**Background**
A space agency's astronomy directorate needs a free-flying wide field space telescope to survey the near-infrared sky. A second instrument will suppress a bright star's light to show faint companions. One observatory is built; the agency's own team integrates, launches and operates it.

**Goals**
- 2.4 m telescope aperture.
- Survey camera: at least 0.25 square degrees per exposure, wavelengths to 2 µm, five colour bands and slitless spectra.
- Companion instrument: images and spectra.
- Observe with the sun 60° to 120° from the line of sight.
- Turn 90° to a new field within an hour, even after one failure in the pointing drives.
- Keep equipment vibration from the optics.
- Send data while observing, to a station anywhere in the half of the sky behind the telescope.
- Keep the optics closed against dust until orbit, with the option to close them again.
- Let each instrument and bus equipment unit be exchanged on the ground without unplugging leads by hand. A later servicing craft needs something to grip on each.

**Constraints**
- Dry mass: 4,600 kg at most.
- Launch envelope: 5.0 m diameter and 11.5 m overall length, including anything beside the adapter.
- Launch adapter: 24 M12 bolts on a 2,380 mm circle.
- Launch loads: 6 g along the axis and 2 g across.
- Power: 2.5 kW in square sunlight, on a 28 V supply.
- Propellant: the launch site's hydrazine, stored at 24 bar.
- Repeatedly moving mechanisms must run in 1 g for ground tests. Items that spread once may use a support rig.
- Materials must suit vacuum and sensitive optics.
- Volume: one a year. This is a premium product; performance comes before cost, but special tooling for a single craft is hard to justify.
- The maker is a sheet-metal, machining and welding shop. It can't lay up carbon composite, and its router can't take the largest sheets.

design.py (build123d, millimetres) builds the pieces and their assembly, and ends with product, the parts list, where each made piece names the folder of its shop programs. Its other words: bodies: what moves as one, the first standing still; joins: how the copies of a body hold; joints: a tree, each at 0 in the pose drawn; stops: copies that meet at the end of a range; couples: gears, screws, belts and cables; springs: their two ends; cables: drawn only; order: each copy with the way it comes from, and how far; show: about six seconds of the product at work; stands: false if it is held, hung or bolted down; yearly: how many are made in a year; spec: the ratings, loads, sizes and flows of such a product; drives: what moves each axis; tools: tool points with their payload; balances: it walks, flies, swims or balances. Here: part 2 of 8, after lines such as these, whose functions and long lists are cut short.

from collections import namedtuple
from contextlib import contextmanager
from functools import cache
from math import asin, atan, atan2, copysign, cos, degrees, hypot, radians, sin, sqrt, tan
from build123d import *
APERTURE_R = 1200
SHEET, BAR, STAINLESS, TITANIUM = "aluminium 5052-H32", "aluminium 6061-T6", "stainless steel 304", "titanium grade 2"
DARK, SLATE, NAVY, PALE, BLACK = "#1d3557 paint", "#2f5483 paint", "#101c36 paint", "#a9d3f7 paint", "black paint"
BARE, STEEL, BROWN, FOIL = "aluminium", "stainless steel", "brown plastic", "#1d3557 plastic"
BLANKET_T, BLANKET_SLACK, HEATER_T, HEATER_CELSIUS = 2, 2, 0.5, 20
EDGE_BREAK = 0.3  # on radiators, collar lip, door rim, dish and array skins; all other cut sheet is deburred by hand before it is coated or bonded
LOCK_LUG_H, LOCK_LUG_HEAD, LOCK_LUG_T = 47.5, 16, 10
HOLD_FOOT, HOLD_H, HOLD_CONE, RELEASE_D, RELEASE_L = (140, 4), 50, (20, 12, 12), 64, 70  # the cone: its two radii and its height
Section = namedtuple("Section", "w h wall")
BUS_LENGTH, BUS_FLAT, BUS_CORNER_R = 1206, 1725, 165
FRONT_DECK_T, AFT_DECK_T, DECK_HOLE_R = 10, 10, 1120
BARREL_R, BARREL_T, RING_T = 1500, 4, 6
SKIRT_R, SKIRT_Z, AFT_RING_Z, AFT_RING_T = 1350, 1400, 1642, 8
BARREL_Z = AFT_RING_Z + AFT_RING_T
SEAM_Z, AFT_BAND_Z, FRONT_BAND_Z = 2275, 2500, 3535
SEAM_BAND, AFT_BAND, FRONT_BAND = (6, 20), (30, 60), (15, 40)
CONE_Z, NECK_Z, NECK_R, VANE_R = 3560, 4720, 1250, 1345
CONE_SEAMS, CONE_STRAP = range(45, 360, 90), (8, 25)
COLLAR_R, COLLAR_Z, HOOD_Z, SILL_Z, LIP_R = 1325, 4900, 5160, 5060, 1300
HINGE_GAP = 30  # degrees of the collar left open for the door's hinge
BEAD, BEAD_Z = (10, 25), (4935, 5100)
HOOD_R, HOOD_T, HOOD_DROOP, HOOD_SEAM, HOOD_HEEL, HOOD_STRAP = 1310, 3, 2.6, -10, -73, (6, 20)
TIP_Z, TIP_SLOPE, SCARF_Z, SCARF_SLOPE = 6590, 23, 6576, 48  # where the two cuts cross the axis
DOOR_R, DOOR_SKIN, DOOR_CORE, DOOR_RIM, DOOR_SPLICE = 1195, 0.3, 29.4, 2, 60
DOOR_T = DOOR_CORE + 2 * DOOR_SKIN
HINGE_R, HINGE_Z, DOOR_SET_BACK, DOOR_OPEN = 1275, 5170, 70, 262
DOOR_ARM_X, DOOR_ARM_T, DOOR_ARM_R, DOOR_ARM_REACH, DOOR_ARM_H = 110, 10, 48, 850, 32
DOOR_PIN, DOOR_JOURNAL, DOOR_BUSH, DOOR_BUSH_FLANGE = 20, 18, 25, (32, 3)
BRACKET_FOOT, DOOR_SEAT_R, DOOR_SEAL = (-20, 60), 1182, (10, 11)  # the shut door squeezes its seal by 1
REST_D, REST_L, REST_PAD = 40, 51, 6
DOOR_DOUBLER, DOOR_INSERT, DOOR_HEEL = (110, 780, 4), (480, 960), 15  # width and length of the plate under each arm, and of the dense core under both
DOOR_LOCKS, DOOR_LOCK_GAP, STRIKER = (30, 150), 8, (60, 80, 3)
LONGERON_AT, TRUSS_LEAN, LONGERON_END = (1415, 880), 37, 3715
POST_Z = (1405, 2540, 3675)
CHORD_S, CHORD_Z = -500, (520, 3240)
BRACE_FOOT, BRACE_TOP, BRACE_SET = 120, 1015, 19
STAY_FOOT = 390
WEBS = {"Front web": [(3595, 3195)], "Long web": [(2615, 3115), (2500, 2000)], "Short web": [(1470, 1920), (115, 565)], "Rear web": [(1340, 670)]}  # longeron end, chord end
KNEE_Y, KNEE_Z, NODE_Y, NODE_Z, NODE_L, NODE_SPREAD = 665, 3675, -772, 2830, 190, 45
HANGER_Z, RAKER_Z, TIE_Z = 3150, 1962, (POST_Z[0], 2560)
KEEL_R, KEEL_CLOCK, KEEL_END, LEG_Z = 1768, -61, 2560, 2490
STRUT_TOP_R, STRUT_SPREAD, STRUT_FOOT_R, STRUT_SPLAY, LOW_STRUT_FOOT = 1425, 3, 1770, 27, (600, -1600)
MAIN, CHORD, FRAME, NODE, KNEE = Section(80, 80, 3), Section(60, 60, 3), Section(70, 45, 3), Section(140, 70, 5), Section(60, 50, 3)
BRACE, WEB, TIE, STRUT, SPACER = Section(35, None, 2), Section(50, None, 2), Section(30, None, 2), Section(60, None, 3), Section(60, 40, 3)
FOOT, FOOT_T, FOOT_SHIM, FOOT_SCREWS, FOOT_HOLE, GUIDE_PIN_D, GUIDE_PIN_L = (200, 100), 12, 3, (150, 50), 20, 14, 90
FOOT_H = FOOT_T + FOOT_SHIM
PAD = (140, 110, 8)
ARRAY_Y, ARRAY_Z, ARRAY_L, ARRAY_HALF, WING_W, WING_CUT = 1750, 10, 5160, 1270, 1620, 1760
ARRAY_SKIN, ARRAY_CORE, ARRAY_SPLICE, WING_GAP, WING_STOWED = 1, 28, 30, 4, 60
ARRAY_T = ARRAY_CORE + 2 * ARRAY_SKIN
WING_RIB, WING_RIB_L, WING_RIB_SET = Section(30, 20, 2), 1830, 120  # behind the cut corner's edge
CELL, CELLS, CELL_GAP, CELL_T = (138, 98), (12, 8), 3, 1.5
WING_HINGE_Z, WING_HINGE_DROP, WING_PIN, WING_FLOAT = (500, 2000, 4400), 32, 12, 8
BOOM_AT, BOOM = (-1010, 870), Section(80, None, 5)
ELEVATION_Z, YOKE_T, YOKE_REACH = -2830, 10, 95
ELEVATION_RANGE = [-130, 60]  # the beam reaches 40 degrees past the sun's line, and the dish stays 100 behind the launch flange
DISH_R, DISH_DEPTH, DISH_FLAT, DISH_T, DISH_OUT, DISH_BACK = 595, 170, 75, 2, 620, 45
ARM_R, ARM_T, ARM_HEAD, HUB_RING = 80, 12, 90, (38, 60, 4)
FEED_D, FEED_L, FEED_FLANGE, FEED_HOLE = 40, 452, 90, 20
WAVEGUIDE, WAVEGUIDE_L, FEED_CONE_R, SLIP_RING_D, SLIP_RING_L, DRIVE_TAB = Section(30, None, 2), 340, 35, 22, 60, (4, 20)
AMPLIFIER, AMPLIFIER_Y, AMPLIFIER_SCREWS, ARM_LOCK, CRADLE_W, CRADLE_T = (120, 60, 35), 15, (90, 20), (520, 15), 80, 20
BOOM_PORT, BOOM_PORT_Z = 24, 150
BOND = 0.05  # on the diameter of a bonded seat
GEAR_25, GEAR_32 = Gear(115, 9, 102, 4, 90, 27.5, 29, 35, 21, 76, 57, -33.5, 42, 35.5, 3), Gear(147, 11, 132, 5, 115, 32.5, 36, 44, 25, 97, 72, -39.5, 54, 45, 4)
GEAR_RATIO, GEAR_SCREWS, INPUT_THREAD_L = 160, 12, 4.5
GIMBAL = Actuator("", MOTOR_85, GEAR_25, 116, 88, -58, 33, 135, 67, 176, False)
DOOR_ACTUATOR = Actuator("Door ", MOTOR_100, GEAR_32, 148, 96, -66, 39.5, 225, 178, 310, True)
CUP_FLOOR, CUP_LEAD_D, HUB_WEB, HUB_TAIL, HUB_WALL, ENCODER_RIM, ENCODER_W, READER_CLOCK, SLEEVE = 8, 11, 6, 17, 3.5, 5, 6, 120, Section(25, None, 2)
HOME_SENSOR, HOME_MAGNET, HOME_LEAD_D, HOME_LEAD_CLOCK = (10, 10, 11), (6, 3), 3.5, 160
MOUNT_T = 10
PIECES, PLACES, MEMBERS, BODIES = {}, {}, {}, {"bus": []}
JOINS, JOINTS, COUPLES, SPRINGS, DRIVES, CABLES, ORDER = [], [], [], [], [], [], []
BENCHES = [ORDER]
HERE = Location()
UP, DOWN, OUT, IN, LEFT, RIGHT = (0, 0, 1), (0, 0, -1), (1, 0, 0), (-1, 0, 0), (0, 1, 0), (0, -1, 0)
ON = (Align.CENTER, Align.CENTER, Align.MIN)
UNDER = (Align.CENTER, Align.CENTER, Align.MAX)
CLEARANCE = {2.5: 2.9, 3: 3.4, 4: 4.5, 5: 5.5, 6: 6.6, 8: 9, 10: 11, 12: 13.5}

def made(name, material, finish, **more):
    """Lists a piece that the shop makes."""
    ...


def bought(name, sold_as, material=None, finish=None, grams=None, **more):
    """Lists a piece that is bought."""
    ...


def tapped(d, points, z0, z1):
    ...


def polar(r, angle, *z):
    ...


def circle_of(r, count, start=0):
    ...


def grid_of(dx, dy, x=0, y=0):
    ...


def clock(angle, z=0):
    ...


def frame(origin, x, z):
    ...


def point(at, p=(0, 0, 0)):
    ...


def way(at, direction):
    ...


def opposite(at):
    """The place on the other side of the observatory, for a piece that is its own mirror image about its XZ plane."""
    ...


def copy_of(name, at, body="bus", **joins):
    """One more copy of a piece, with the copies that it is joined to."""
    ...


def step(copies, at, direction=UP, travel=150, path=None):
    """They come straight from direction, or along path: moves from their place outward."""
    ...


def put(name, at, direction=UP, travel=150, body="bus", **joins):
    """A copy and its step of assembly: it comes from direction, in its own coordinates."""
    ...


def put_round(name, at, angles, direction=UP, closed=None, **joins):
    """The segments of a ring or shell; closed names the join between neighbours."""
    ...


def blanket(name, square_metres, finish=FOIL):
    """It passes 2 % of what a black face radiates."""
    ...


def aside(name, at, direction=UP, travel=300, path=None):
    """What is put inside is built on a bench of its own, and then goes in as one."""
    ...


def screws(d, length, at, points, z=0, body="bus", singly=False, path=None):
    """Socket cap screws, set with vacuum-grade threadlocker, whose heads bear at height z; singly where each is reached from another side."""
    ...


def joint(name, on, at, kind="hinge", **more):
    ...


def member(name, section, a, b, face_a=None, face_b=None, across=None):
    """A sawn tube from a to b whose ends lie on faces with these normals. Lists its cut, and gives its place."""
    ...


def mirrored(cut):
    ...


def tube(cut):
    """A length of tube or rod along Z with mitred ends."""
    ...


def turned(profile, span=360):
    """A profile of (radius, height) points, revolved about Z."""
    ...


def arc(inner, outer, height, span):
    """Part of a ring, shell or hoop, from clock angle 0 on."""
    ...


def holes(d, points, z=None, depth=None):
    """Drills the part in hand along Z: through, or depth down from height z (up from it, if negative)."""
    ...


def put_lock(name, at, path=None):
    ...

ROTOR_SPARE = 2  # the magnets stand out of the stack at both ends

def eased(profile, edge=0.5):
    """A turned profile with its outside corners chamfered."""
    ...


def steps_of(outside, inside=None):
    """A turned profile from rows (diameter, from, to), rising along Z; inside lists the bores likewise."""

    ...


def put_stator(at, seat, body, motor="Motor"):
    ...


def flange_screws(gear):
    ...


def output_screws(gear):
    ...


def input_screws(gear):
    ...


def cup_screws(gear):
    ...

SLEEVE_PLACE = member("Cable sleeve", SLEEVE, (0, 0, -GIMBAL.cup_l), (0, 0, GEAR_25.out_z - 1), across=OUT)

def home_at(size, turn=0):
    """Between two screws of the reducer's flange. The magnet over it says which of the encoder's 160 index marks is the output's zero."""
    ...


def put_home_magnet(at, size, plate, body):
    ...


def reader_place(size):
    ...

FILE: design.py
def build_actuator(name, size, on, at, output_turn=0, direction=UP, **more):
    """Titanium cup, frameless motor, encoder, strain wave gear with its output bearing, home sensor and the door's brake. Gives a gimbal's cable sleeve."""
    gear, fast, its = size.gear, f"{name} rotor", lambda piece: (size.prefix + piece).capitalize()
    floor = at * Pos(0, 0, CUP_FLOOR - size.cup_l)
    with aside(f"{name} actuator", at, direction, 200):
        cup = put(its("actuator cup"), at, body=on)
        sleeve = put("Cable sleeve", at * SLEEVE_PLACE, UP, 120, on, glue=cup) if size == GIMBAL else None
        put("Encoder reader", at * reader_place(size), UP, 110, on, glue=cup)
        if size.brake:
            put("Door brake", floor, UP, 110, on, glue=cup)
        stack = put_stator(at * Pos(0, 0, size.stack_z), cup, on, its("slow motor"))
        with aside(f"{name} gear", at, UP, 110):
            unit = [copy_of(its("reducer case"), at, on), copy_of(its("reducer output"), at * clock(output_turn), name), copy_of(its("reducer input"), at, fast)]
            step(unit, at)
            hub = put(its("rotor hub"), at, DOWN, 40, fast)
            screws(gear.in_screw, 10, at * Rot(180, 0, 0), input_screws(gear), HUB_WEB - gear.in_z, fast)
            rotor = put(its("slow motor rotor"), at * Pos(0, 0, size.stack_z - ROTOR_SPARE), DOWN, 40, fast, glue=hub)
            put(its("encoder ring"), at * Pos(0, 0, size.stack_z - HUB_TAIL), DOWN, 20, fast, glue=hub)
            if size.brake:
                put("Door brake disc", floor, DOWN, 40, fast, glue=hub)
        screws(gear.screw, 4 * gear.screw, at, flange_screws(gear), gear.flange, on)
        put("Home sensor", at * Pos(*home_at(size), gear.flange) * clock(size.home), UP, 30, on, glue=unit[0])
    screws(5, 20, at * Rot(180, 0, 0), cup_screws(gear), size.cup_l + MOUNT_T, on, singly=True)
    joint(name, on, at, **more)
    joint(fast, on, at)
    COUPLES.append({"follows": fast, "drive": name, "ratio": -GEAR_RATIO, "between": [unit[2], unit[1]], "unit": True})
    DRIVES.append({"joint": name, "by": [stack, rotor], "rated": size.rated, "peak": size.peak, "speed": 2, "brake": size.brake})
    return sleeve


# ---------------------------------------------------------------- barrel, collar and hood
THIRDS, SHELL_THIRDS, HALVES = (90, 210, 330), (30, 150, 270), (90, 270)
COLLAR_SPAN = 180 - HINGE_GAP / 2
COLLAR_SIDES = (90, 90 - COLLAR_SPAN)
MID_Z = AFT_BAND_Z + RING_T / 2
CONE_ANGLE = degrees(atan((BARREL_R - NECK_R) / (NECK_Z - CONE_Z)))
CONE_LIFT = BARREL_T * sin(radians(CONE_ANGLE))
CONE_SLANT = (NECK_Z - CONE_Z - CONE_LIFT) / cos(radians(CONE_ANGLE))
NECK_L, SILL_CLOCK = COLLAR_Z - NECK_Z - 2 * RING_T, 270 - HINGE_GAP / 2
CONE_STRAPS = [clock(angle, CONE_LIFT) * Pos(BARREL_R, 0, 0) * Rot(0, -CONE_ANGLE, 0) * Pos(0, 0, 10) for angle in CONE_SEAMS[:2]]
NECK_STRAPS = [clock(angle) * Pos(NECK_R, 0, 5) for angle in CONE_SEAMS[:2]]
BARREL_BLANKETS = {"Aft blanket": (BARREL_Z, SEAM_Z - SEAM_BAND[1] / 2), "Narrow blanket": (SEAM_Z + SEAM_BAND[1] / 2, AFT_BAND_Z - AFT_BAND[1] / 2),
                   "Mid blanket": (AFT_BAND_Z + AFT_BAND[1] / 2, FRONT_BAND_Z - FRONT_BAND[1] / 2)}
HOOD = Pos(0, 0, HOOD_Z + 0.1) * Rot(HOOD_DROOP, 0, 0)


@made("Aft ring", SHEET, DARK)
def make_aft_ring():
    return arc(SKIRT_R - 5, BARREL_R, AFT_RING_T, 120)


@made("Skirt", SHEET, DARK)
def make_skirt():
    return arc(SKIRT_R - BARREL_T, SKIRT_R, AFT_RING_Z - SKIRT_Z, 120)


@made("Aft shell", SHEET, DARK)
def make_aft_shell():
    return arc(BARREL_R - BARREL_T, BARREL_R, MID_Z - RING_T - BARREL_Z, 120)


@made("Mid shell", SHEET, DARK)
def make_mid_shell():
    return arc(BARREL_R - BARREL_T, BARREL_R, CONE_Z - RING_T - MID_Z, 120)


@made("Barrel vane", SHEET, DARK)
def make_barrel_vane():
    return arc(VANE_R, BARREL_R, RING_T, 120)  # stops stray light and keeps the shells round


@made("Seam band", BAR, DARK)
def make_seam_band():
    return arc(BARREL_R, BARREL_R + SEAM_BAND[0], SEAM_BAND[1], 180)


@made("Aft band", BAR, DARK)
def make_aft_band():
    return arc(BARREL_R, BARREL_R + AFT_BAND[0], AFT_BAND[1], 180)


@made("Front band", BAR, DARK)
def make_front_band():
    return arc(BARREL_R, BARREL_R + FRONT_BAND[0], FRONT_BAND[1], 180)


def cone_sheet(thickness, span):
    """A sheet on the cone's outer face: inside it, or outside if the thickness is negative."""
    foot = Vector(BARREL_R, CONE_LIFT)
    slant, inward = Vector(polar(CONE_SLANT, 90 + CONE_ANGLE)), Vector(polar(thickness, 180 + CONE_ANGLE))
    return turned([foot, foot + slant, foot + slant + inward, foot + inward], span)


@made("Cone gore", SHEET, DARK)
def make_cone_gore():
    return cone_sheet(BARREL_T, 90)


def strap(length, spare=0):
    with BuildPart() as part:
        with Locations((-spare, 0, -spare)):
            Box(CONE_STRAP[0] + spare, CONE_STRAP[1] + 2 * spare, length + 2 * spare, align=(Align.MIN, Align.CENTER, Align.MIN))
    return part.part


@made("Cone strap", BAR, DARK)
def make_cone_strap():
    return strap(CONE_SLANT - 20)


@made("Neck strap", BAR, DARK)
def make_neck_strap():
    return strap(NECK_L - 10)


def barrel_blanket(name):
    start, end = BARREL_BLANKETS[name]
    return arc(BARREL_R, BARREL_R + BLANKET_T, end - start, 360)


@blanket("Skirt blanket", 2.1)
def make_skirt_blanket():
    return arc(SKIRT_R, SKIRT_R + BLANKET_T, AFT_RING_Z - SKIRT_Z, 360)


@blanket("Aft blanket", 5.8)
def make_aft_blanket():
    return barrel_blanket("Aft blanket")


@blanket("Narrow blanket", 1.7)
def make_narrow_blanket():
    return barrel_blanket("Narrow blanket")


@blanket("Mid blanket", 9.3)
def make_mid_blanket():
    return barrel_blanket("Mid blanket")


@blanket("Cone blanket", 10.2)
def make_cone_blanket():
    with BuildPart() as part:
        add(cone_sheet(-BLANKET_T, 360))
        split(bisect_by=Plane.XY.offset(NECK_Z - CONE_Z - 1), keep=Keep.BOTTOM)
        with Locations(*CONE_STRAPS):
            add(strap(CONE_SLANT - 20, 1), mode=Mode.SUBTRACT)
    return part.part


@blanket("Neck blanket", 1.3)
def make_neck_blanket():
    with BuildPart() as part:
        add(arc(NECK_R, NECK_R + BLANKET_T, NECK_L, 360))
        with Locations(*NECK_STRAPS):
            add(strap(NECK_L - 10, 1), mode=Mode.SUBTRACT)
    return part.part


@made("Neck vane", SHEET, DARK)
def make_neck_vane():
    return arc(APERTURE_R + 5, NECK_R + 6, RING_T, 120)


@made("Neck shell", SHEET, DARK)
def make_neck_shell():
    return arc(NECK_R - BARREL_T, NECK_R, NECK_L, 120)


@made("Shoulder ring", SHEET, DARK)
def make_shoulder_ring():
    return arc(APERTURE_R + 5, COLLAR_R, RING_T, 120)


@made("Collar shell", SHEET, DARK)
def make_collar_shell():
    return arc(COLLAR_R - BARREL_T, COLLAR_R, HOOD_Z - RING_T - COLLAR_Z, COLLAR_SPAN)


@made("Collar sill", SHEET, DARK)
def make_collar_sill():
    return arc(COLLAR_R - BARREL_T, COLLAR_R, SILL_Z - COLLAR_Z, HINGE_GAP)


@made("Aperture ring", SHEET, BLACK)
def make_aperture_ring():
    return arc(DOOR_SEAT_R, COLLAR_R - BARREL_T, BARREL_T, COLLAR_SPAN)  # the shut door lies on it, and it stops the beam to 2.36 m


@made("Sill ring", SHEET, BLACK)
def make_sill_ring():
    """Closes the aperture ring behind the hinge, whose brackets stand through it."""
    with BuildPart() as part:
        add(arc(DOOR_SEAT_R, COLLAR_R - BARREL_T, BARREL_T, HINGE_GAP))
        with Locations(*[clock(-SILL_CLOCK) * Pos(x - 0.5, BRACKET_FOOT[0] - HINGE_R - 7, 0) for x in BRACKET_X]):
            Box(MOUNT_T + 1, BRACKET_FOOT[1] - BRACKET_FOOT[0] + 12, BARREL_T, align=Align.MIN, mode=Mode.SUBTRACT)
    return part.part


@bought("Door seal", "hollow D-section seal 10 x 11 of low-outgassing silicone, joined to a ring", "silicone", "grey rubber", 400)
def make_door_seal():
    width, height = DOOR_SEAL
    with BuildPart() as part:
        with BuildSketch(Plane.XZ) as section:
            with Locations((DOOR_SEAT_R + 2, 0)):
                Rectangle(width, height, align=Align.MIN)
            fillet(section.vertices().group_by(Axis.Y)[-1], 4)
        revolve(axis=Axis.Z)
    return part.part


@made("Collar lip", SHEET, DARK)
def make_collar_lip():
    return arc(LIP_R, COLLAR_R, RING_T, COLLAR_SPAN)


@made("Collar bead", BAR, DARK)
def make_collar_bead():
    return arc(COLLAR_R, COLLAR_R + BEAD[0], BEAD[1], COLLAR_SPAN)


def hood_cuts():
    """The planes that bound the hood, in its own coordinates, with their normals pointing into it."""
    planes = [(HOOD_Z + 0.1, UP), (TIP_Z, (0, sin(radians(TIP_SLOPE)), -cos(radians(TIP_SLOPE)))), (SCARF_Z, (0, sin(radians(SCARF_SLOPE)), -cos(radians(SCARF_SLOPE))))]
    return [Plane(point(HOOD.inverse(), (0, 0, z)), z_dir=way(HOOD.inverse(), normal)) for z, normal in planes]


def hood_edges(angle):
    """Where the hood begins and ends at a clock angle."""
    y = HOOD_R * sin(radians(angle))
    base, *ends = [cut.origin.Z - cut.z_dir.Y * (y - cut.origin.Y) / cut.z_dir.Z for cut in hood_cuts()]
    return base, min(ends)


HOOD_KINK = degrees(asin((hood_cuts()[1] & hood_cuts()[2]).position.Y / HOOD_R))  # where the blunt tip meets the scarf


def hood_sheet(start, end):
    """The hood's sheet between two clock angles; its edges are square to it."""
    skin = Face.revolve(Edge.make_line(polar(HOOD_R, start, -100), polar(HOOD_R, start, TIP_Z - HOOD_Z + HOOD_R)), end - start, Axis.Z)
    for cut in hood_cuts():
        skin = skin.cut(cut * Box(8 * HOOD_R, 8 * HOOD_R, 4 * HOOD_R, align=UNDER)).face()
    outward = skin.normal_at().dot(Vector(polar(1, (start + end) / 2, 0))) > 0
    with BuildPart() as part:
        thicken(skin, -HOOD_T if outward else HOOD_T)
    return part.part


def other_hand(shape):
    with BuildPart() as part:
        add(shape)
        mirror(about=Plane.YZ, mode=Mode.REPLACE)
    return part.part


@made("Near hood panel", SHEET, DARK)
def make_near_hood_panel():
    return hood_sheet(HOOD_SEAM, 90)  # the seam along the top


@made("Far hood panel", SHEET, DARK)
def make_far_hood_panel():
    return other_hand(make_near_hood_panel())


@made("Near hood cheek", SHEET, DARK)
def make_near_hood_cheek():
    return hood_sheet(HOOD_HEEL, HOOD_SEAM)


@made("Far hood cheek", SHEET, DARK)
def make_far_hood_cheek():
    return other_hand(make_near_hood_cheek())


@made("Hood strap", BAR, DARK)
def make_hood_strap():
    base, end = hood_edges(HOOD_SEAM)
    with BuildPart() as part:
        Box(*HOOD_STRAP, round(end - base) - 25, align=(Align.MIN, Align.CENTER, Align.MIN))
    return part.part


def build_barrel():
    """Rings and shells are stacked and TIG welded, and the bands are closed round them."""
    def tier(name, z, below, angles=THIRDS, direction=UP, closed="weld"):
        copies = put_round(name, clock(0, z), angles, direction, closed)
        JOINS.extend([a, b, "weld"] for a, b in zip(copies, below))
        return copies

    aft_ring = tier("Aft ring", AFT_RING_Z, [])
    skirt = tier("Skirt", SKIRT_Z, aft_ring, SHELL_THIRDS, DOWN)
    aft = tier("Aft shell", BARREL_Z, aft_ring, SHELL_THIRDS)
    mid = tier("Mid shell", MID_Z, tier("Barrel vane", MID_Z - RING_T, aft), SHELL_THIRDS)
    vane = tier("Barrel vane", CONE_Z - RING_T, mid)
    gores = tier("Cone gore", CONE_Z, [vane[0], vane[0], vane[1], vane[2]], CONE_SEAMS)
    for k, at in enumerate(CONE_STRAPS):
        put("Cone strap", Pos(0, 0, CONE_Z) * at, OUT, weld=[gores[k], gores[k - 1]])
    neck = tier("Neck shell", NECK_Z + RING_T, tier("Neck vane", NECK_Z, gores[1:]), SHELL_THIRDS)
    for at in NECK_STRAPS:
        put("Neck strap", Pos(0, 0, NECK_Z + RING_T) * at, OUT, weld=neck[0])
    shoulder = tier("Shoulder ring", COLLAR_Z - RING_T, neck)
    collar = tier("Collar shell", COLLAR_Z, shoulder[::2], COLLAR_SIDES)
    sill = put("Collar sill", clock(SILL_CLOCK, COLLAR_Z), weld=[shoulder[1], *collar])
    seat = tier("Aperture ring", SILL_Z - BARREL_T, collar, COLLAR_SIDES)
    seat.append(put("Sill ring", clock(SILL_CLOCK, SILL_Z - BARREL_T), weld=[sill, *seat]))
    far_lip, near_lip = tier("Collar lip", HOOD_Z - RING_T, collar, COLLAR_SIDES)
    for z in BEAD_Z:
        tier("Collar bead", z, collar, COLLAR_SIDES, LEFT)
    panels = []
    for side, lip, seam in (("Near", near_lip, HOOD_SEAM), ("Far", far_lip, 180 - HOOD_SEAM)):
        panels.append(put(f"{side} hood panel", HOOD, weld=[lip, *panels]))
        cheek = put(f"{side} hood cheek", HOOD, weld=[lip, panels[-1]])
        put("Hood strap", HOOD * clock(seam, hood_edges(seam)[0] + 10) * Pos(HOOD_R, 0, 0), OUT, weld=[cheek, panels[-1]])
    tier("Seam band", SEAM_Z - SEAM_BAND[1] / 2, aft[1:], HALVES, LEFT)
    aft_band = tier("Aft band", AFT_BAND_Z - AFT_BAND[1] / 2, aft[1:], HALVES, LEFT)
    front_band = tier("Front band", FRONT_BAND_Z - FRONT_BAND[1] / 2, mid[1:], HALVES, LEFT)
    covered = {"Skirt blanket": (SKIRT_Z, skirt), "Cone blanket": (CONE_Z, gores), "Neck blanket": (NECK_Z + RING_T, neck),
               **{name: (start, mid if start > MID_Z else aft) for name, (start, _) in BARREL_BLANKETS.items()}}
    return aft_ring, aft_band, front_band, shoulder, seat, covered


# ---------------------------------------------------------------- truss
LEAN_UP, LEAN_OUT = Vector(polar(1, 90 + TRUSS_LEAN, 0)), Vector(polar(1, TRUSS_LEAN, 0))


def lean(s, z, out=0):
    return Vector(*LONGERON_AT, z) + LEAN_UP * s + LEAN_OUT * out


POST_TOP = (ARRAY_Y - PAD[2] - LONGERON_AT[1]) / LEAN_UP.Y
CHORD_TOP, CHORD_UNDER = CHORD_S + CHORD.w / 2, CHORD_S - CHORD.w / 2
FRAME_X, NODE_TOP = lean(CHORD_UNDER, 0).X, NODE_Y + NODE.w / 2
RAKE = (Vector(0, KNEE_Y - NODE_TOP, KNEE_Z - NODE_Z - NODE_SPREAD)).normalized()
RAKE_AFT = Vector(0, RAKE.Z, -RAKE.Y)
RAKE_FOOT = Vector(FRAME_X, NODE_TOP, NODE_Z + NODE_SPREAD)
RAKE_FACE = RAKE_FOOT + RAKE_AFT * FRAME.w / 2
KEEL_SIDE = Vector(polar(1, KEEL_CLOCK + 90, 0))
LONGERON_IN = lean(0, 0, -MAIN.h / 2)
LONGERON_CLOCK = degrees(atan2(LONGERON_IN.Y, LONGERON_IN.X))

LONGERON_PLACE = member("Longeron", MAIN, lean(0, FOOT_H), lean(0, LONGERON_END), across=LEAN_UP)
CHORD_PLACE = member("Chord", CHORD, lean(CHORD_S, CHORD_Z[0]), lean(CHORD_S, CHORD_Z[1]), across=LEAN_UP)
POST_PLACES = [member("Post", MAIN, lean(MAIN.w / 2, z), lean(POST_TOP, z), None, LEFT, LEAN_OUT) for z in POST_Z]
BRACE_PLACES = [(member("Brace", BRACE, lean(MAIN.w / 2, POST_Z[foot] + BRACE_FOOT * (top - foot), BRACE_SET * (top - foot)),
                        lean(BRACE_TOP, POST_Z[top] - MAIN.h / 2 * (top - foot), BRACE_SET * (top - foot)), LEAN_UP, UP), top) for foot, top in ((1, 0), (2, 1), (0, 1), (1, 2))]
STAY_PLACE = member("Stay", WEB, lean(MAIN.w / 2, STAY_FOOT), lean(BRACE_TOP, POST_Z[0] - MAIN.h / 2), LEAN_UP, UP)
WEB_PLACES = [(name, member(name, WEB, lean(-MAIN.w / 2, a), lean(CHORD_TOP, b), LEAN_UP, LEAN_UP)) for name, runs in WEBS.items() for a, b in runs]
TIE_PLACES = [("Tie", member("Tie", TIE, lean(-MAIN.w / 2, z), lean(CHORD_TOP, z), across=UP)) for z in TIE_Z]
NODE_PLACE = member("Node", NODE, (FRAME_X, NODE_Y, NODE_Z - NODE_L / 2), (FRAME_X, NODE_Y, NODE_Z + NODE_L / 2), across=LEFT)
RAKE_PLACE = member("Rake", FRAME, RAKE_FOOT, Vector(FRAME_X, KNEE_Y, KNEE_Z) + RAKE * 35, LEFT)
KNEE_PLACE = member("Near knee", KNEE, lean(-MAIN.w / 2, KNEE_Z), (FRAME_X - FRAME.h / 2, KNEE_Y, KNEE_Z), LEAN_UP, OUT)
HANGER_PLACE = member("Near hanger", FRAME, lean(CHORD_UNDER, HANGER_Z), RAKE_FACE + RAKE * (HANGER_Z - RAKE_FACE.Z) / RAKE.Z, LEAN_UP, RAKE_AFT, UP)
RAKER_PLACE = member("Near raker", FRAME, (FRAME_X, NODE_TOP, NODE_Z - NODE_SPREAD), lean(CHORD_UNDER, RAKER_Z), LEFT, LEAN_UP)
KEEL_PLACE = member("Keel", MAIN, polar(KEEL_R, KEEL_CLOCK, FOOT_H), polar(KEEL_R, KEEL_CLOCK, KEEL_END), across=KEEL_SIDE)
LEG_PLACE = member("Near leg", STRUT, (FRAME_X - NODE.h / 2, NODE_Y - 15, NODE_Z), Vector(polar(KEEL_R, KEEL_CLOCK, LEG_Z)) + KEEL_SIDE * MAIN.w / 2, OUT, KEEL_SIDE)

AFT_SPACER_PLACE = member("Aft spacer", SPACER, polar(BARREL_R + AFT_BAND[0], LONGERON_CLOCK, AFT_BAND_Z), lean(0, AFT_BAND_Z, -MAIN.h / 2), None, LEAN_OUT, LEAN_UP)
FRONT_SPACER_PLACE = member("Front spacer", SPACER, polar(BARREL_R + FRONT_BAND[0], LONGERON_CLOCK, FRONT_BAND_Z), lean(0, FRONT_BAND_Z, -MAIN.h / 2), None, LEAN_OUT, LEAN_UP)
KEEL_SPACER_PLACE = member("Keel spacer", SPACER, polar(BARREL_R + AFT_BAND[0], KEEL_CLOCK, AFT_BAND_Z), polar(KEEL_R - MAIN.h / 2, KEEL_CLOCK, AFT_BAND_Z), across=KEEL_SIDE)
STRUT_PLACES = [("Barrel strut", member("Barrel strut", STRUT, polar(STRUT_FOOT_R, 30 + k * STRUT_SPLAY, FOOT_H), polar(STRUT_TOP_R, 30 + k * STRUT_SPREAD, AFT_RING_Z), UP, UP)) for k in (-1, 1)]
STRUT_PLACES.append(("Low strut", member("Low strut", STRUT, (*LOW_STRUT_FOOT, FOOT_H), polar(STRUT_TOP_R, 270 + STRUT_SPREAD, AFT_RING_Z), UP, UP)))
STOWED = Pos(ARRAY_HALF + WING_GAP / 2, ARRAY_Y - WING_HINGE_DROP, 0) * clock(-WING_STOWED)  # the folded near wing: x along it from its hinge, y outward
HOLD_REACH = point(STOWED.inverse(), lean(0, 0, MAIN.h / 2)).X  # over the longeron, and near the wing's centre of mass
HOLD_SEAT = frame((HOLD_REACH, WING_HINGE_DROP, 0), OUT, RIGHT)  # on the wing's underside
HOLD_PLACES = [member("Release post", STRUT, lean(0, z, MAIN.h / 2), point(Pos(0, 0, z) * STOWED * HOLD_SEAT, (0, 0, HOLD_H - HOLD_CONE[2] + RELEASE_L)), LEAN_OUT) for z in POST_Z]
MEMBERS.update({f"Far {name}": mirrored(MEMBERS[f"Near {name}"]) for name in ("knee", "hanger", "raker", "leg")})


def foot_under(at, across=LEFT):
    """Where a member's foot stands on the deck; its long side lies along across."""
    return frame(at.position - Vector(0, 0, FOOT_H), way(at, across), UP)


NEAR_FEET = [foot_under(LONGERON_PLACE, OUT), foot_under(KEEL_PLACE, OUT), *[foot_under(at) for _, at in STRUT_PLACES]]
FEET = NEAR_FEET + [opposite(at) for at in NEAR_FEET]
GUIDED_FEET = FEET[::len(NEAR_FEET)]  # the longerons'
GUIDE_PIN = eased([(0, -FRONT_DECK_T), ((GUIDE_PIN_D - BOND) / 2, -FRONT_DECK_T), ((GUIDE_PIN_D - BOND) / 2, 0), (FOOT_HOLE / 2 - 0.15, 0), (FOOT_HOLE / 2 - 0.15, 2 * FOOT_H), (3, GUIDE_PIN_L), (0, GUIDE_PIN_L)])


@made("Longeron", BAR, SLATE)
def make_longeron():
    return tube(MEMBERS["Longeron"])


@made("Chord", BAR, SLATE)
def make_chord():
    return tube(MEMBERS["Chord"])


@made("Post", BAR, SLATE)
def make_post():
    return tube(MEMBERS["Post"])


@made("Brace", BAR, SLATE)
def make_brace():
    return tube(MEMBERS["Brace"])


@made("Stay", BAR, SLATE)
def make_stay():
    return tube(MEMBERS["Stay"])


@made("Front web", BAR, SLATE)
def make_front_web():
    return tube(MEMBERS["Front web"])


@made("Long web", BAR, SLATE)
def make_long_web():
    return tube(MEMBERS["Long web"])


@made("Short web", BAR, SLATE)
def make_short_web():
    return tube(MEMBERS["Short web"])


@made("Rear web", BAR, SLATE)
def make_rear_web():
    return tube(MEMBERS["Rear web"])


@made("Tie", BAR, SLATE)
def make_tie():
    return tube(MEMBERS["Tie"])


@made("Node", BAR, SLATE)
def make_node():
    return tube(MEMBERS["Node"])


@made("Rake", BAR, SLATE)
def make_rake():
    return tube(MEMBERS["Rake"])


@made("Near knee", BAR, SLATE)
def make_near_knee():
    return tube(MEMBERS["Near knee"])


@made("Far knee", BAR, SLATE)
def make_far_knee():
    return tube(MEMBERS["Far knee"])


@made("Near hanger", BAR, SLATE)
def make_near_hanger():
    return tube(MEMBERS["Near hanger"])


@made("Far hanger", BAR, SLATE)
def make_far_hanger():
    return tube(MEMBERS["Far hanger"])


@made("Near raker", BAR, SLATE)
def make_near_raker():
    return tube(MEMBERS["Near raker"])


@made("Far raker", BAR, SLATE)
def make_far_raker():
    return tube(MEMBERS["Far raker"])


@made("Keel", BAR, SLATE)
def make_keel():
    return tube(MEMBERS["Keel"])


@made("Near leg", BAR, SLATE)
def make_near_leg():
    return tube(MEMBERS["Near leg"])


@made("Far leg", BAR, SLATE)
def make_far_leg():
    return tube(MEMBERS["Far leg"])


@made("Aft spacer", BAR, SLATE)
def make_aft_spacer():
    return tube(MEMBERS["Aft spacer"])


@made("Front spacer", BAR, SLATE)
def make_front_spacer():
    return tube(MEMBERS["Front spacer"])


@made("Keel spacer", BAR, SLATE)
def make_keel_spacer():
    return tube(MEMBERS["Keel spacer"])


@made("Barrel strut", BAR, SLATE)
def make_barrel_strut():
    return tube(MEMBERS["Barrel strut"])


@made("Low strut", BAR, SLATE)
def make_low_strut():
    return tube(MEMBERS["Low strut"])


@made("Release post", BAR, SLATE)
def make_release_post():
    return tube(MEMBERS["Release post"])  # three carry a folded wing: 1.2 kN each at 6 g, and 50 MPa


def foot_plate(thickness):
    with BuildPart() as part:
        with BuildSketch():
            RectangleRounded(*FOOT, 15)
        extrude(amount=thickness)
        holes(CLEARANCE[6], grid_of(*FOOT_SCREWS))
        holes(FOOT_HOLE, [(0, 0)])  # vents the tube, and passes a guide pin
    return part.part


@made("Foot", BAR, SLATE)
def make_foot():
    return foot_plate(FOOT_T)  # drilled after welding, as the decks are, to one template


@made("Foot shim", SHEET, BARE)
def make_foot_shim():
    return foot_plate(FOOT_SHIM)  # cut from the sheet that fills the gap measured under its foot


@made("Guide pin", "stainless steel 303", STEEL)
def make_guide_pin():
    return turned(GUIDE_PIN)


@made("Array pad", BAR, SLATE)
def make_array_pad():
    with BuildPart() as part:
        with BuildSketch():
            RectangleRounded(*PAD[:2], 10)
        extrude(amount=PAD[2])
        holes(20, [(0, 0)])
    return part.part


def build_truss(side, aft_ring, aft_band, front_band):
    turn = opposite if side == "Far" else lambda at: at

    def weld(name, at, source, *others):
        return put(name, turn(at), way(at.inverse(), source) * 1 if side == "Near" else Vector(*(v * k for v, k in zip(way(at.inverse(), source), (1, -1, 1)))), weld=others)

    longeron = weld("Longeron", LONGERON_PLACE, LEAN_OUT, weld("Aft spacer", AFT_SPACER_PLACE, LEAN_OUT, aft_band), weld("Front spacer", FRONT_SPACER_PLACE, LEAN_OUT, front_band))
    posts = [weld("Post", at, LEAN_UP, longeron) for at in POST_PLACES]
    for at, top in BRACE_PLACES:
        weld("Brace", at, LEAN_OUT, longeron, posts[top])
    weld("Stay", STAY_PLACE, LEAN_OUT, longeron, posts[0])
    pads = [weld("Array pad", frame(lean(POST_TOP, z), OUT, LEFT), LEFT, post) for z, post in zip(POST_Z, posts)]
    webs = [weld(name, at, LEAN_OUT, longeron) for name, at in WEB_PLACES + TIE_PLACES]
    chord = weld("Chord", CHORD_PLACE, -LEAN_UP, *webs)
    knee = weld(f"{side} knee", KNEE_PLACE, UP, longeron)
    hanger, raker = weld(f"{side} hanger", HANGER_PLACE, OUT, chord), weld(f"{side} raker", RAKER_PLACE, OUT, chord)
    rake = weld("Rake", RAKE_PLACE, OUT, knee, hanger)
    keel = weld("Keel", KEEL_PLACE, polar(1, KEEL_CLOCK, 0), weld("Keel spacer", KEEL_SPACER_PLACE, RIGHT, aft_band))
    weld("Node", NODE_PLACE, OUT, rake, raker, weld(f"{side} leg", LEG_PLACE, OUT, keel))
    struts = [weld(name, at, DOWN, aft_ring[1] if name == "Low strut" else aft_ring[0 if side == "Far" else 2]) for name, at in STRUT_PLACES]
    for at, tube_on_it in zip(NEAR_FEET, [longeron, keel, *struts]):
        weld("Foot", at * Pos(0, 0, FOOT_SHIM), DOWN, tube_on_it)
    return pads, [weld("Release post", at, LEAN_OUT, longeron) for at in HOLD_PLACES]


# ---------------------------------------------------------------- aperture door
HINGE = Pos(0, -HINGE_R, HINGE_Z)
SWUNG = HINGE * Rot(DOOR_OPEN, 0, 0)
DOOR = SWUNG * Pos(0, HINGE_R, -DOOR_SET_BACK - DOOR_T)
SIDEWAYS = frame((0, 0, 0), LEFT, OUT)  # a plate in the YZ plane
DOOR_DRIVE_X = DOOR_ARM_X + DOOR_ARM_T + GEAR_32.out_z
DOOR_DRIVE = HINGE * frame((DOOR_DRIVE_X, 0, 0), UP, IN)
DOOR_LOCK_PLACES = [clock(angle, SILL_Z + LOCK_LUG_H) * frame((DOOR_R + DOOR_LOCK_GAP + LOCK_LUG_T, 0, 0), LEFT, IN) for angle in DOOR_LOCKS]
BRACKET_X = (DOOR_DRIVE_X + DOOR_ACTUATOR.cup_l, -DOOR_ARM_X - DOOR_ARM_T - 0.5 - DOOR_BUSH_FLANGE[1] - MOUNT_T)


def honeycomb(name, litres, density=50):
    return bought(name, f"aluminium honeycomb core {density} kg/m3, cut to outline ({name.lower()})", "aluminium honeycomb", "aluminium", round(density * litres))


@made("Door skin", SHEET, DARK)
def make_door_skin():
    return arc(0, DOOR_R - DOOR_RIM, DOOR_SKIN, 180)  # in halves


@made("Door splice", SHEET, DARK)
def make_door_splice():
    return oblong(DOOR_SPLICE, 2 * DOOR_SEAT_R - 10, DOOR_SKIN)  # too thin to chamfer: deburred, and bonded all over with a fillet of epoxy along its edges


def door_core(mode):
    with BuildPart() as part:
        add(arc(0, DOOR_R - DOOR_RIM, DOOR_CORE, 360))
        with Locations((0, -DOOR_R, 0)):
            Box(*DOOR_INSERT, DOOR_CORE, align=(Align.CENTER, Align.MIN, Align.MIN), mode=mode)
    return part.part


@honeycomb("Door core", 118, 26)
def make_door_core():
    return door_core(Mode.SUBTRACT)


@honeycomb("Door insert", 13, 72)
def make_door_insert():
    return door_core(Mode.INTERSECT)  # crushes at 3.5 MPa


@made("Door doubler", BAR, DARK)
def make_door_doubler():
    """Welded under an arm, it spreads the arm's load over skin and core"""
    with BuildPart() as part:
        with BuildSketch(), Locations((0, DOOR_DOUBLER[1] / 2)):
            RectangleRounded(*DOOR_DOUBLER[:2], 20)
        extrude(amount=DOOR_DOUBLER[2])
    return part.part


@made("Door striker", BAR, DARK)
def make_door_striker():
    """A lock's pin passes over it, and keeps the shut door on its seal: 280 N at 6 g"""
    with BuildPart() as part:
        with BuildSketch(), Locations((DOOR_R - 1 - STRIKER[0] / 2, 0)):
            RectangleRounded(*STRIKER[:2], 8)
        extrude(amount=STRIKER[2])
    return part.part


@made("Door rim", SHEET, SLATE)
def make_door_rim():
    return arc(DOOR_R - DOOR_RIM, DOOR_R, DOOR_T, 180)


def door_arm(bores):
    sole = DOOR_DOUBLER[2] - DOOR_SET_BACK
    heel = (HINGE_R - DOOR_R + DOOR_HEEL + 10, sole)
    with BuildPart() as part:
        with BuildSketch():
            Circle(DOOR_ARM_R)
            Polygon(polar(DOOR_ARM_R, 255), heel, (DOOR_ARM_REACH, sole), (DOOR_ARM_REACH, sole + 8), (120, DOOR_ARM_H - DOOR_SET_BACK), polar(DOOR_ARM_R, 50), align=None)
        extrude(amount=DOOR_ARM_T)
        for d, points in bores:
            holes(d, points)
    return part.part


@made("Door drive arm", BAR, DARK)
def make_door_drive_arm():
    return door_arm([(CLEARANCE[5], output_screws(GEAR_32)), (GEAR_32.bore, [(0, 0)]), (HOME_MAGNET[0] + 0.1, [home_at(DOOR_ACTUATOR, DOOR_OPEN)])])


@made("Door idle arm", BAR, DARK)
def make_door_idle_arm():
    return door_arm([(DOOR_PIN, [(0, 0)])])


def hinge_bracket(head, bores):
    foot, (back, front) = COLLAR_Z - HINGE_Z, BRACKET_FOOT
    with BuildPart() as part:
        with BuildSketch():
            Circle(head)
            Polygon((back, foot), (front, foot), (front, foot / 2), (head, 0), (back, 0), align=None)
        extrude(amount=MOUNT_T)
        for d, points in bores:
            holes(d, points)
    return part.part


@made("Door drive bracket", BAR, DARK)
def make_door_drive_bracket():
    return hinge_bracket(DOOR_ACTUATOR.cup_d / 2 + 2, [(CLEARANCE[5], cup_screws(GEAR_32)), (CUP_LEAD_D, [(0, -DOOR_ACTUATOR.lead_r)])])


@made("Door idle bracket", BAR, DARK)
def make_door_idle_bracket():
    return hinge_bracket(32, [(DOOR_BUSH, [(0, 0)])])


DOOR_BUSH_PROFILE = steps_of([(DOOR_BUSH - BOND, 0, MOUNT_T), (DOOR_BUSH_FLANGE[0], MOUNT_T, MOUNT_T + DOOR_BUSH_FLANGE[1])], [(DOOR_JOURNAL, 0, MOUNT_T + DOOR_BUSH_FLANGE[1])])
DOOR_PIN_PROFILE = steps_of([(DOOR_JOURNAL - 0.3, -16, 0), (DOOR_PIN - BOND, 0, DOOR_ARM_T), (DOOR_PIN + 8, DOOR_ARM_T, DOOR_ARM_T + 4)])
REST_PLACE = member("Door rest", Section(REST_D, None, 3), (0, -BARREL_R - FRONT_BAND[0], FRONT_BAND_Z), (0, -BARREL_R - FRONT_BAND[0] - REST_L, FRONT_BAND_Z), across=UP)


@made("Door bush", "phosphor bronze", "bronze")
def make_door_bush():
    return turned(DOOR_BUSH_PROFILE)


@made("Door pin", "stainless steel 303", STEEL)
def make_door_pin():
    return turned(DOOR_PIN_PROFILE)


@made("Door rest", BAR, PALE)
def make_door_rest():
    return tube(MEMBERS["Door rest"])


@bought("Door buffer", "silicone bumper 40 x 6 with spigot", "silicone", "grey rubber", 15)
def make_door_buffer():
    return turned(steps_of([(REST_D - 6.1, -8, 0), (REST_D, 0, REST_PAD)]))


def build_door(shoulder, seat, front_band):
    """Gives the stop at its shut end."""
    driven, idle = [HINGE * Pos(x, 0, 0) * SIDEWAYS for x in BRACKET_X]
    put("Door drive bracket", driven, LEFT, 300, weld=shoulder)
    bracket = put("Door idle bracket", idle, LEFT, 300, weld=shoulder)
    for at, ring in zip(DOOR_LOCK_PLACES, seat[1::-1]):
        put("Lock lug", at, RIGHT, 80, weld=ring)
    rest = put("Door rest", REST_PLACE, weld=front_band)
    put("Door buffer", REST_PLACE * Pos(0, 0, REST_L), UP, 30, glue=rest)
    for k, at in enumerate(DOOR_LOCK_PLACES, 1):
        put_lock(f"door lock {k}", at, [(0, 0, -12), (0, -30, 0), (0, -100, 100)])
    seal = copy_of("Door seal", Pos(0, 0, SILL_Z), glue=seat)
    BENCHES[-1].append({"put": [seal], "in_place": "wound"})
    put("Door bush", idle, UP, 30, glue=bracket)
    build_actuator("door", DOOR_ACTUATOR, "bus", DOOR_DRIVE, -DOOR_OPEN + 90, OUT, range=[0, DOOR_OPEN])
    drive_arm, idle_arm = SWUNG * Pos(DOOR_ARM_X, 0, 0) * SIDEWAYS, SWUNG * Pos(-DOOR_ARM_X - DOOR_ARM_T, 0, 0) * SIDEWAYS
    with aside("Door", HERE, RIGHT):
        core = put("Door core", DOOR * Pos(0, 0, DOOR_SKIN), body="door")
        cores = [core, put("Door insert", DOOR * Pos(0, 0, DOOR_SKIN), body="door", glue=core)]
        inner = put_round("Door skin", DOOR, (90, 270), DOWN, body="door", glue=cores)
        outer = put_round("Door skin", DOOR * Pos(0, 0, DOOR_T - DOOR_SKIN), (90, 270), body="door", glue=cores)
        for skins, z, direction in ((inner, -DOOR_SKIN, DOWN), (outer, DOOR_T, UP)):
            put("Door splice", DOOR * Pos(-DOOR_SPLICE / 2, 5 - DOOR_SEAT_R, z), direction, body="door", glue=skins)
        put_round("Door rim", DOOR, (0, 180), LEFT, body="door", glue=core)
        step([copy_of("Door striker", DOOR * clock(angle, DOOR_T), "door", glue=skin) for angle, skin in zip(DOOR_LOCKS, outer[::-1])], DOOR)
        arms = []
        for name, at, side, skin in (("Door drive arm", drive_arm, 1, outer[1]), ("Door idle arm", idle_arm, -1, outer[0])):
            with aside(f"{name} and doubler", DOOR):
                plate = put("Door doubler", DOOR * Pos(side * (DOOR_ARM_X + DOOR_ARM_T / 2), DOOR_HEEL - DOOR_R, DOOR_T), body="door", glue=skin)
                arms.append(put(name, at, LEFT, body="door", weld=plate))
        put_home_magnet(DOOR_DRIVE, DOOR_ACTUATOR, arms[0], "door")
    screws(5, 16, drive_arm * Rot(180, 0, 0), output_screws(GEAR_32), 0, "door")
    put("Door pin", idle_arm, UP, 40, "door", glue=arms[1])
    return [{"joint": "door", "at": DOOR_OPEN, "between": [inner[0], seal]}]


# ---------------------------------------------------------------- solar array and sunshield: x forward, y across, z sunward
ARRAY = frame((0, ARRAY_Y, ARRAY_Z), UP, LEFT)
WING_ROOT, WING_STRAIGHT = ARRAY_HALF + WING_GAP, ARRAY_L - WING_CUT
HINGE_UNIT = "deployment hinge actuator 20 N m: spring, heated viscous damper and end latch, on bearings for 4 kN of thrust"
HINGE_UNIT_L, HINGE_SCREWS, LEAF_R, LEAF_T, LEAF_L, LEAF_W, LEAF_FOOT = 90, circle_of(18, 3, 270), 26, 12, 200, 50, 6
HINGE_PIN = steps_of([(WING_PIN - 0.15, -LEAF_T - 2 * WING_FLOAT, LEAF_T), (WING_PIN + 6, LEAF_T, LEAF_T + 4)])
CUT_EDGE = ARRAY * Pos(ARRAY_L - WING_CUT / 2, WING_ROOT + WING_W / 2, -WING_RIB.h / 2) * clock(-degrees(atan(WING_W / WING_CUT)))
WING_RIB_PLACE = member("Wing rib", WING_RIB, *[point(CUT_EDGE, (k * WING_RIB_L / 2, -WING_RIB_SET, 0)) for k in (-1, 1)], across=way(CUT_EDGE, LEFT))
JUNCTION, JUNCTION_X, JUNCTION_Z = (100, 60, 24), 1550, 200


def module_size(cells):
    return [n * (size + CELL_GAP) - CELL_GAP for n, size in zip(cells, CELL)]


WINGS, (MODULE_L, MODULE_W) = ((1, "near wing"), (-1, "far wing")), module_size(CELLS)
CENTRE_MODULES, CENTRE_ROWS = [(k + 0.5) * ARRAY_L / 3 for k in range(3)], [k * (MODULE_W + 30) for k in (-1, 0, 1)]
WING_MODULES, WING_ROWS = [(k + 0.5) * (MODULE_L + CELL_GAP) for k in range(2)], [WING_ROOT + WING_W / 2 + k * (MODULE_W / 2 + 2) for k in (-1, 1)]
TIP_MODULE = WING_STRAIGHT + ARRAY_SPLICE / 2 + MODULE_L / 4


def oblong(length, width, thickness):
    with BuildPart() as part:
        Box(length, width, thickness, align=Align.MIN)
    return part.part


def outlined(corners, thickness):
    with BuildPart() as part:
        with BuildSketch():
            Polygon(*corners, align=None)
        extrude(amount=thickness, dir=UP)
    return part.part


def face_sheet(cut):
    """A skin of the array. It is wider than the router's table, so its edges are broken with a hand scraper before it is painted."""
    with BuildPart() as part:
        add(cut)
        chamfer(part.edges().filter_by(Plane.XY), EDGE_BREAK)
    return part.part


@made("Centre skin", SHEET, NAVY)
def make_centre_skin():
    return face_sheet(oblong(ARRAY_L / 3, 2 * ARRAY_HALF, ARRAY_SKIN))  # in three lengths


@made("Centre splice", SHEET, NAVY)
def make_centre_splice():
    return oblong(ARRAY_SPLICE, 2 * ARRAY_HALF, ARRAY_SKIN)  # carries the skin's load over a seam


@made("Wing splice", SHEET, NAVY)
def make_wing_splice():
    return oblong(ARRAY_SPLICE, WING_W - ARRAY_SPLICE / 2, ARRAY_SKIN)


@honeycomb("Centre core", 367)
def make_centre_core():
    return oblong(ARRAY_L, 2 * ARRAY_HALF, ARRAY_CORE)


@made("Wing skin", SHEET, NAVY)
def make_wing_skin():
    return face_sheet(oblong(WING_STRAIGHT, WING_W, ARRAY_SKIN))


@made("Wing tip skin", SHEET, NAVY)
def make_wing_tip_skin():
    return face_sheet(outlined([(WING_STRAIGHT, 0), (ARRAY_L, 0), (WING_STRAIGHT, WING_W)], ARRAY_SKIN))


@made("Wing rib", BAR, NAVY)
def make_wing_rib():
    return tube(MEMBERS["Wing rib"])


@honeycomb("Wing core", 194)
def make_wing_core():
    return outlined([(0, 0), (ARRAY_L, 0), (WING_STRAIGHT, WING_W), (0, WING_W)], ARRAY_CORE)


def cell_module(cells):
    with BuildPart() as part:
        Box(*module_size(cells), CELL_T / 3, align=ON)
        with GridLocations(CELL[0] + CELL_GAP, CELL[1] + CELL_GAP, *cells):
            Box(*CELL, CELL_T, align=ON)
    return part.part


@bought("Cell module", "solar cell module, 12 x 8 glass-covered cells on polyimide, 36 V 140 W", "glass", "#16307a glass", 2400)
def make_cell_module():
    return cell_module(CELLS)


@bought("Half cell module", "solar cell module, 6 x 8 glass-covered cells on polyimide, 36 V 70 W", "glass", "#16307a glass", 1200)
def make_half_cell_module():
    return cell_module((CELLS[0] // 2, CELLS[1]))


@made("Hinge leaf", BAR, NAVY)
def make_hinge_leaf():
    with BuildPart() as part:
        with BuildSketch():
            Circle(LEAF_R)
            Polygon(polar(LEAF_R, 255), (0, 0), (0, LEAF_R), (-20, WING_HINGE_DROP), (-LEAF_L, WING_HINGE_DROP), (-LEAF_L, WING_HINGE_DROP - LEAF_FOOT), align=None)
        extrude(amount=LEAF_T)
        with Locations((-LEAF_L, WING_HINGE_DROP - LEAF_FOOT)):
            Box(LEAF_L - 40, LEAF_FOOT, LEAF_W, align=Align.MIN)
        holes(WING_PIN, [(0, 0)])
        holes(CLEARANCE[4], HINGE_SCREWS)
    return part.part


@bought("Hinge drive case", HINGE_UNIT, "titanium", "dark grey paint", 700, threads=tapped(4, HINGE_SCREWS, 0, 10))
def make_hinge_drive_case():
    with BuildPart() as part:
        add(turned(steps_of([(2 * LEAF_R, 0, HINGE_UNIT_L - 12.3)], [(0, 0, 30), (30.2, 30, 45), (20.2, 45, HINGE_UNIT_L - 12.3)])))
        holes(4, HINGE_SCREWS, 0, -10)
    return part.part


@bought("Hinge drive output", HINGE_UNIT, "titanium", "titanium", 200, threads=tapped(4, HINGE_SCREWS, HINGE_UNIT_L, HINGE_UNIT_L - 10))
def make_hinge_drive_output():
    with BuildPart() as part:
        add(turned(steps_of([(30, 30.1, 44.9), (20, 44.9, HINGE_UNIT_L - 12), (2 * LEAF_R, HINGE_UNIT_L - 12, HINGE_UNIT_L)])))
        holes(4, HINGE_SCREWS, HINGE_UNIT_L, 10)
    return part.part


@made("Hinge pin", "stainless steel 303", STEEL)
def make_hinge_pin():
    return turned(HINGE_PIN)


@bought("Hold-down release", "hold-down release unit with cup seat and separation nut M8, 12 kN, 28 V 3 A", "titanium", SLATE, 600)
def make_hold_down_release():
    """Its spigot is bonded in a post"""
    wide, narrow, depth = HOLD_CONE
    spigot = STRUT.w / 2 - STRUT.wall - 0.1
    return turned([(0, -40), (spigot, -40), (spigot, 0), (RELEASE_D / 2, 0), (RELEASE_D / 2, RELEASE_L - 1), (wide - (wide - narrow) / depth, RELEASE_L - 1),
                   (narrow, RELEASE_L - depth), (narrow, RELEASE_L - depth - 2), (0, RELEASE_L - depth - 2)])


@bought("Hold-down cone", "hold-down cone with its bolt M8 and bolt retractor, 12 kN", "titanium", NAVY, 400)
def make_hold_down_cone():
    """Its bolt draws it into the release's cup for launch, and springs back inside it when the nut lets go"""
    (wide, narrow, depth), (d, t) = HOLD_CONE, HOLD_FOOT
    return turned([(0, 0), (d / 2, 0), (d / 2, t / 2), (wide + 8, t), (wide, t + 8), (wide, HOLD_H - depth), (narrow, HOLD_H), (0, HOLD_H)])


@bought("Junction box", "solar array junction box with blocking diodes, 60 V 80 A", "aluminium", NAVY, 250)
def make_junction_box():
    with BuildPart() as part:
        Box(*JUNCTION, align=ON)
        chamfer(part.edges().filter_by(Axis.Z), 6)
    return part.part


def junction(side):
    return frame((side * JUNCTION_X, ARRAY_Y, JUNCTION_Z), OUT, RIGHT)


def flipped(at, thickness):
    """The place of a flat piece on the other side of the observatory: it is turned over."""
    return opposite(at) * Pos(0, 0, thickness) * Rot(180, 0, 0)


def wing_axis(side, z):
    """x points out along the wing, y sunward, z along the hinge."""
    return frame((side * (ARRAY_HALF + WING_GAP / 2), ARRAY_Y - WING_HINGE_DROP, z), (side, 0, 0), (0, 0, side))


def release_at(side, k):
    at = HOLD_PLACES[k] * Pos(0, 0, MEMBERS["Release post"].length)
    return at if side > 0 else opposite(at)


def build_array(pads, posts):
    """Gives the stops of the folded wings."""
    stops = []
    with aside("Array centre", ARRAY):
        core = put("Centre core", ARRAY * Pos(0, -ARRAY_HALF, ARRAY_SKIN))
        under, over = [[put("Centre skin", ARRAY * Pos(k * ARRAY_L / 3, -ARRAY_HALF, z), direction, glue=core) for k in range(3)] for z, direction in ((0, DOWN), (ARRAY_T - ARRAY_SKIN, UP))]
        for skins, z, direction in ((under, -ARRAY_SKIN, DOWN), (over, ARRAY_T, UP)):
            for k in (1, 2):
                put("Centre splice", ARRAY * Pos(k * ARRAY_L / 3 - ARRAY_SPLICE / 2, -ARRAY_HALF, z), direction, glue=skins[k - 1:k + 1])
        for x, skin in zip(CENTRE_MODULES, over):
            step([copy_of("Cell module", ARRAY * Pos(x, y, ARRAY_T), glue=skin) for y in CENTRE_ROWS], ARRAY)
        skin_at = lambda z: under[int((z - ARRAY_Z) * 3 / ARRAY_L)]
        leaves = {(side, z): put("Hinge leaf", wing_axis(side, z), RIGHT, glue=skin_at(z)) for side in (1, -1) for z in WING_HINGE_Z}
        put("Junction box", junction(0), glue=under[0])
    JOINS.extend([pad, skin_at(z), "glue"] for pad, z in zip(pads, POST_Z * 2))
    for side, wing in WINGS:
        root = ARRAY * Pos(0, WING_ROOT, 0)
        lay = lambda z, t: root * Pos(0, 0, z) if side > 0 else flipped(root * Pos(0, 0, z), t)
        gaps = (WING_FLOAT, HINGE_UNIT_L, -2 * LEAF_T - WING_FLOAT)  # the drive alone locates the wing; the outer leaves slide on their pins, for 140 K between wing and centre panel
        releases = [put("Hold-down release", release_at(side, k), UP, 60, glue=post) for k, post in enumerate(posts[side])]
        drive = wing_axis(side, WING_HINGE_Z[1]) * Rot(0, 180, 0)
        unit = [copy_of("Hinge drive case", drive), copy_of("Hinge drive output", drive, wing)]
        step(unit, drive, RIGHT, 80)
        screws(4, 20, drive * Rot(0, 180, 0), HINGE_SCREWS, LEAF_T)
        with aside(wing.capitalize(), drive, IN):
            core = put("Wing core", lay(ARRAY_SKIN, ARRAY_CORE), body=wing)
            under, over = [[put(name, lay(z, ARRAY_SKIN), (0, 0, k * side), body=wing, glue=core) for name in ("Wing skin", "Wing tip skin")] for z, k in ((0, -1), (ARRAY_T - ARRAY_SKIN, 1))]
            for skins, z, k in ((under, -ARRAY_SKIN, -1), (over, ARRAY_T, 1)):
                put("Wing splice", lay(z, ARRAY_SKIN) * Pos(WING_STRAIGHT - ARRAY_SPLICE / 2, 0, 0), (0, 0, k * side), body=wing, glue=skins)
            cells = [copy_of("Cell module", ARRAY * Pos(x, side * y, ARRAY_T), wing, glue=over[0]) for x in WING_MODULES for y in WING_ROWS]
            step([*cells, copy_of("Half cell module", ARRAY * Pos(TIP_MODULE, side * WING_ROWS[0], ARRAY_T), wing, glue=over[1])], ARRAY)
            for z, gap in zip(WING_HINGE_Z, gaps):
                put("Hinge leaf", wing_axis(side, z) * Pos(0, 0, -gap) * Rot(0, 180, 0), RIGHT, body=wing, glue=under[z > WING_STRAIGHT])
            step([copy_of("Wing rib", WING_RIB_PLACE if side > 0 else opposite(WING_RIB_PLACE), wing, glue=under[1])], ARRAY, DOWN)
            put("Junction box", junction(side), body=wing, glue=under[0])
            cones = [put("Hold-down cone", wing_axis(side, z) * HOLD_SEAT, body=wing, glue=under[z > WING_STRAIGHT]) for z in POST_Z]
        stops.append({"joint": wing, "at": WING_STOWED, "between": [cones[1], releases[1]]})
        screws(4, 20, drive, HINGE_SCREWS, HINGE_UNIT_L + LEAF_T, wing)
        for z, turn in zip(WING_HINGE_Z[::2], (HERE, Pos(0, 0, LEAF_T) * Rot(180, 0, 0))):
            put("Hinge pin", wing_axis(side, z) * turn, UP, 50, glue=leaves[side, z])
        joint(wing, "bus", drive * Pos(0, 0, HINGE_UNIT_L / 2), range=[0, WING_STOWED], holds_by=unit)  # its latch holds in orbit, where 1 N m disturbs it; on the ground a rig carries the spread wing
    return stops


# ---------------------------------------------------------------- high-gain antenna
AZIMUTH = frame((*BOOM_AT, ELEVATION_Z + YOKE_REACH + GEAR_25.out_z), OUT, DOWN)

YOKE_SIDE, YOKE_HALF = -48, GIMBAL.cup_d / 2 + 2
ELEVATION = frame((BOOM_AT[0] + YOKE_SIDE + GIMBAL.cup_l, BOOM_AT[1], ELEVATION_Z), LEFT, OUT)  # x toward the dish, y forward
DISH = ELEVATION * frame((DISH_OUT, -DISH_BACK, GEAR_25.out_z + ARM_T / 2), OUT, RIGHT)
DISH_FOCUS = (DISH_R - DISH_FLAT) ** 2 / (4 * DISH_DEPTH)  # of a parabola whose focus is a ring under the subreflector's rim
BOOM_END = point(AZIMUTH, (0, 0, -GIMBAL.cup_l - MOUNT_T)).Z
BOOM_FOOT = frame((*BOOM_AT, -BUS_LENGTH), (BOOM_AT[1], -BOOM_AT[0], 0), DOWN)
BOOM_PLACE = member("Boom", BOOM, (*BOOM_AT, -BUS_LENGTH - FOOT_H), (*BOOM_AT, BOOM_END), across=OUT)
ANTENNA_PORT = polar(1520, 131)  # in the aft deck
BOOM_EXIT = frame((*BOOM_AT, -BUS_LENGTH - BOOM_PORT_Z), UP, Vector(ANTENNA_PORT) - Vector(BOOM_AT)) * Pos(0, 0, BOOM.w / 2)
ARM_STOWED = ELEVATION * clock(ELEVATION_RANGE[1]) * Pos(*ARM_LOCK, 0)
CRADLE_AT = ELEVATION * Pos(*tuple(point(ELEVATION.inverse() * ARM_STOWED))[:2], 0)
DISH_LOCK = ARM_STOWED * Pos(0, 0, GEAR_25.out_z + ARM_T + 1 + LOCK_LUG_T) * Rot(0, 180, 0)
AMPLIFIER_HOLES = grid_of(*AMPLIFIER_SCREWS, DISH_OUT, AMPLIFIER_SCREWS[1] / 2)
FEED_HORN = steps_of([(FEED_FLANGE, 0, 6), (FEED_D, 6, 40)], [(FEED_HOLE + 6, 0, 20), (WAVEGUIDE.w + BOND, 20, 40)])
FEED_PLACE = member("Feed tube", WAVEGUIDE, (0, 0, 20), (0, 0, WAVEGUIDE_L), across=OUT)
MOUTH, FOCAL_RING = Vector(0, WAVEGUIDE_L), Vector(DISH_FLAT, DISH_FOCUS)  # the foci of the subreflector's ellipse
SPLASH_TIP = Vector(0, DISH_FOCUS + DISH_FLAT * (DISH_FOCUS - DISH_DEPTH) / (DISH_R - DISH_FLAT))  # it sends the axial ray through the ring to the dish's rim
SPLASH_A = ((SPLASH_TIP - MOUTH).length + (SPLASH_TIP - FOCAL_RING).length) / 2
SPLASH_B = sqrt(SPLASH_A ** 2 - (FOCAL_RING - MOUTH).length ** 2 / 4)
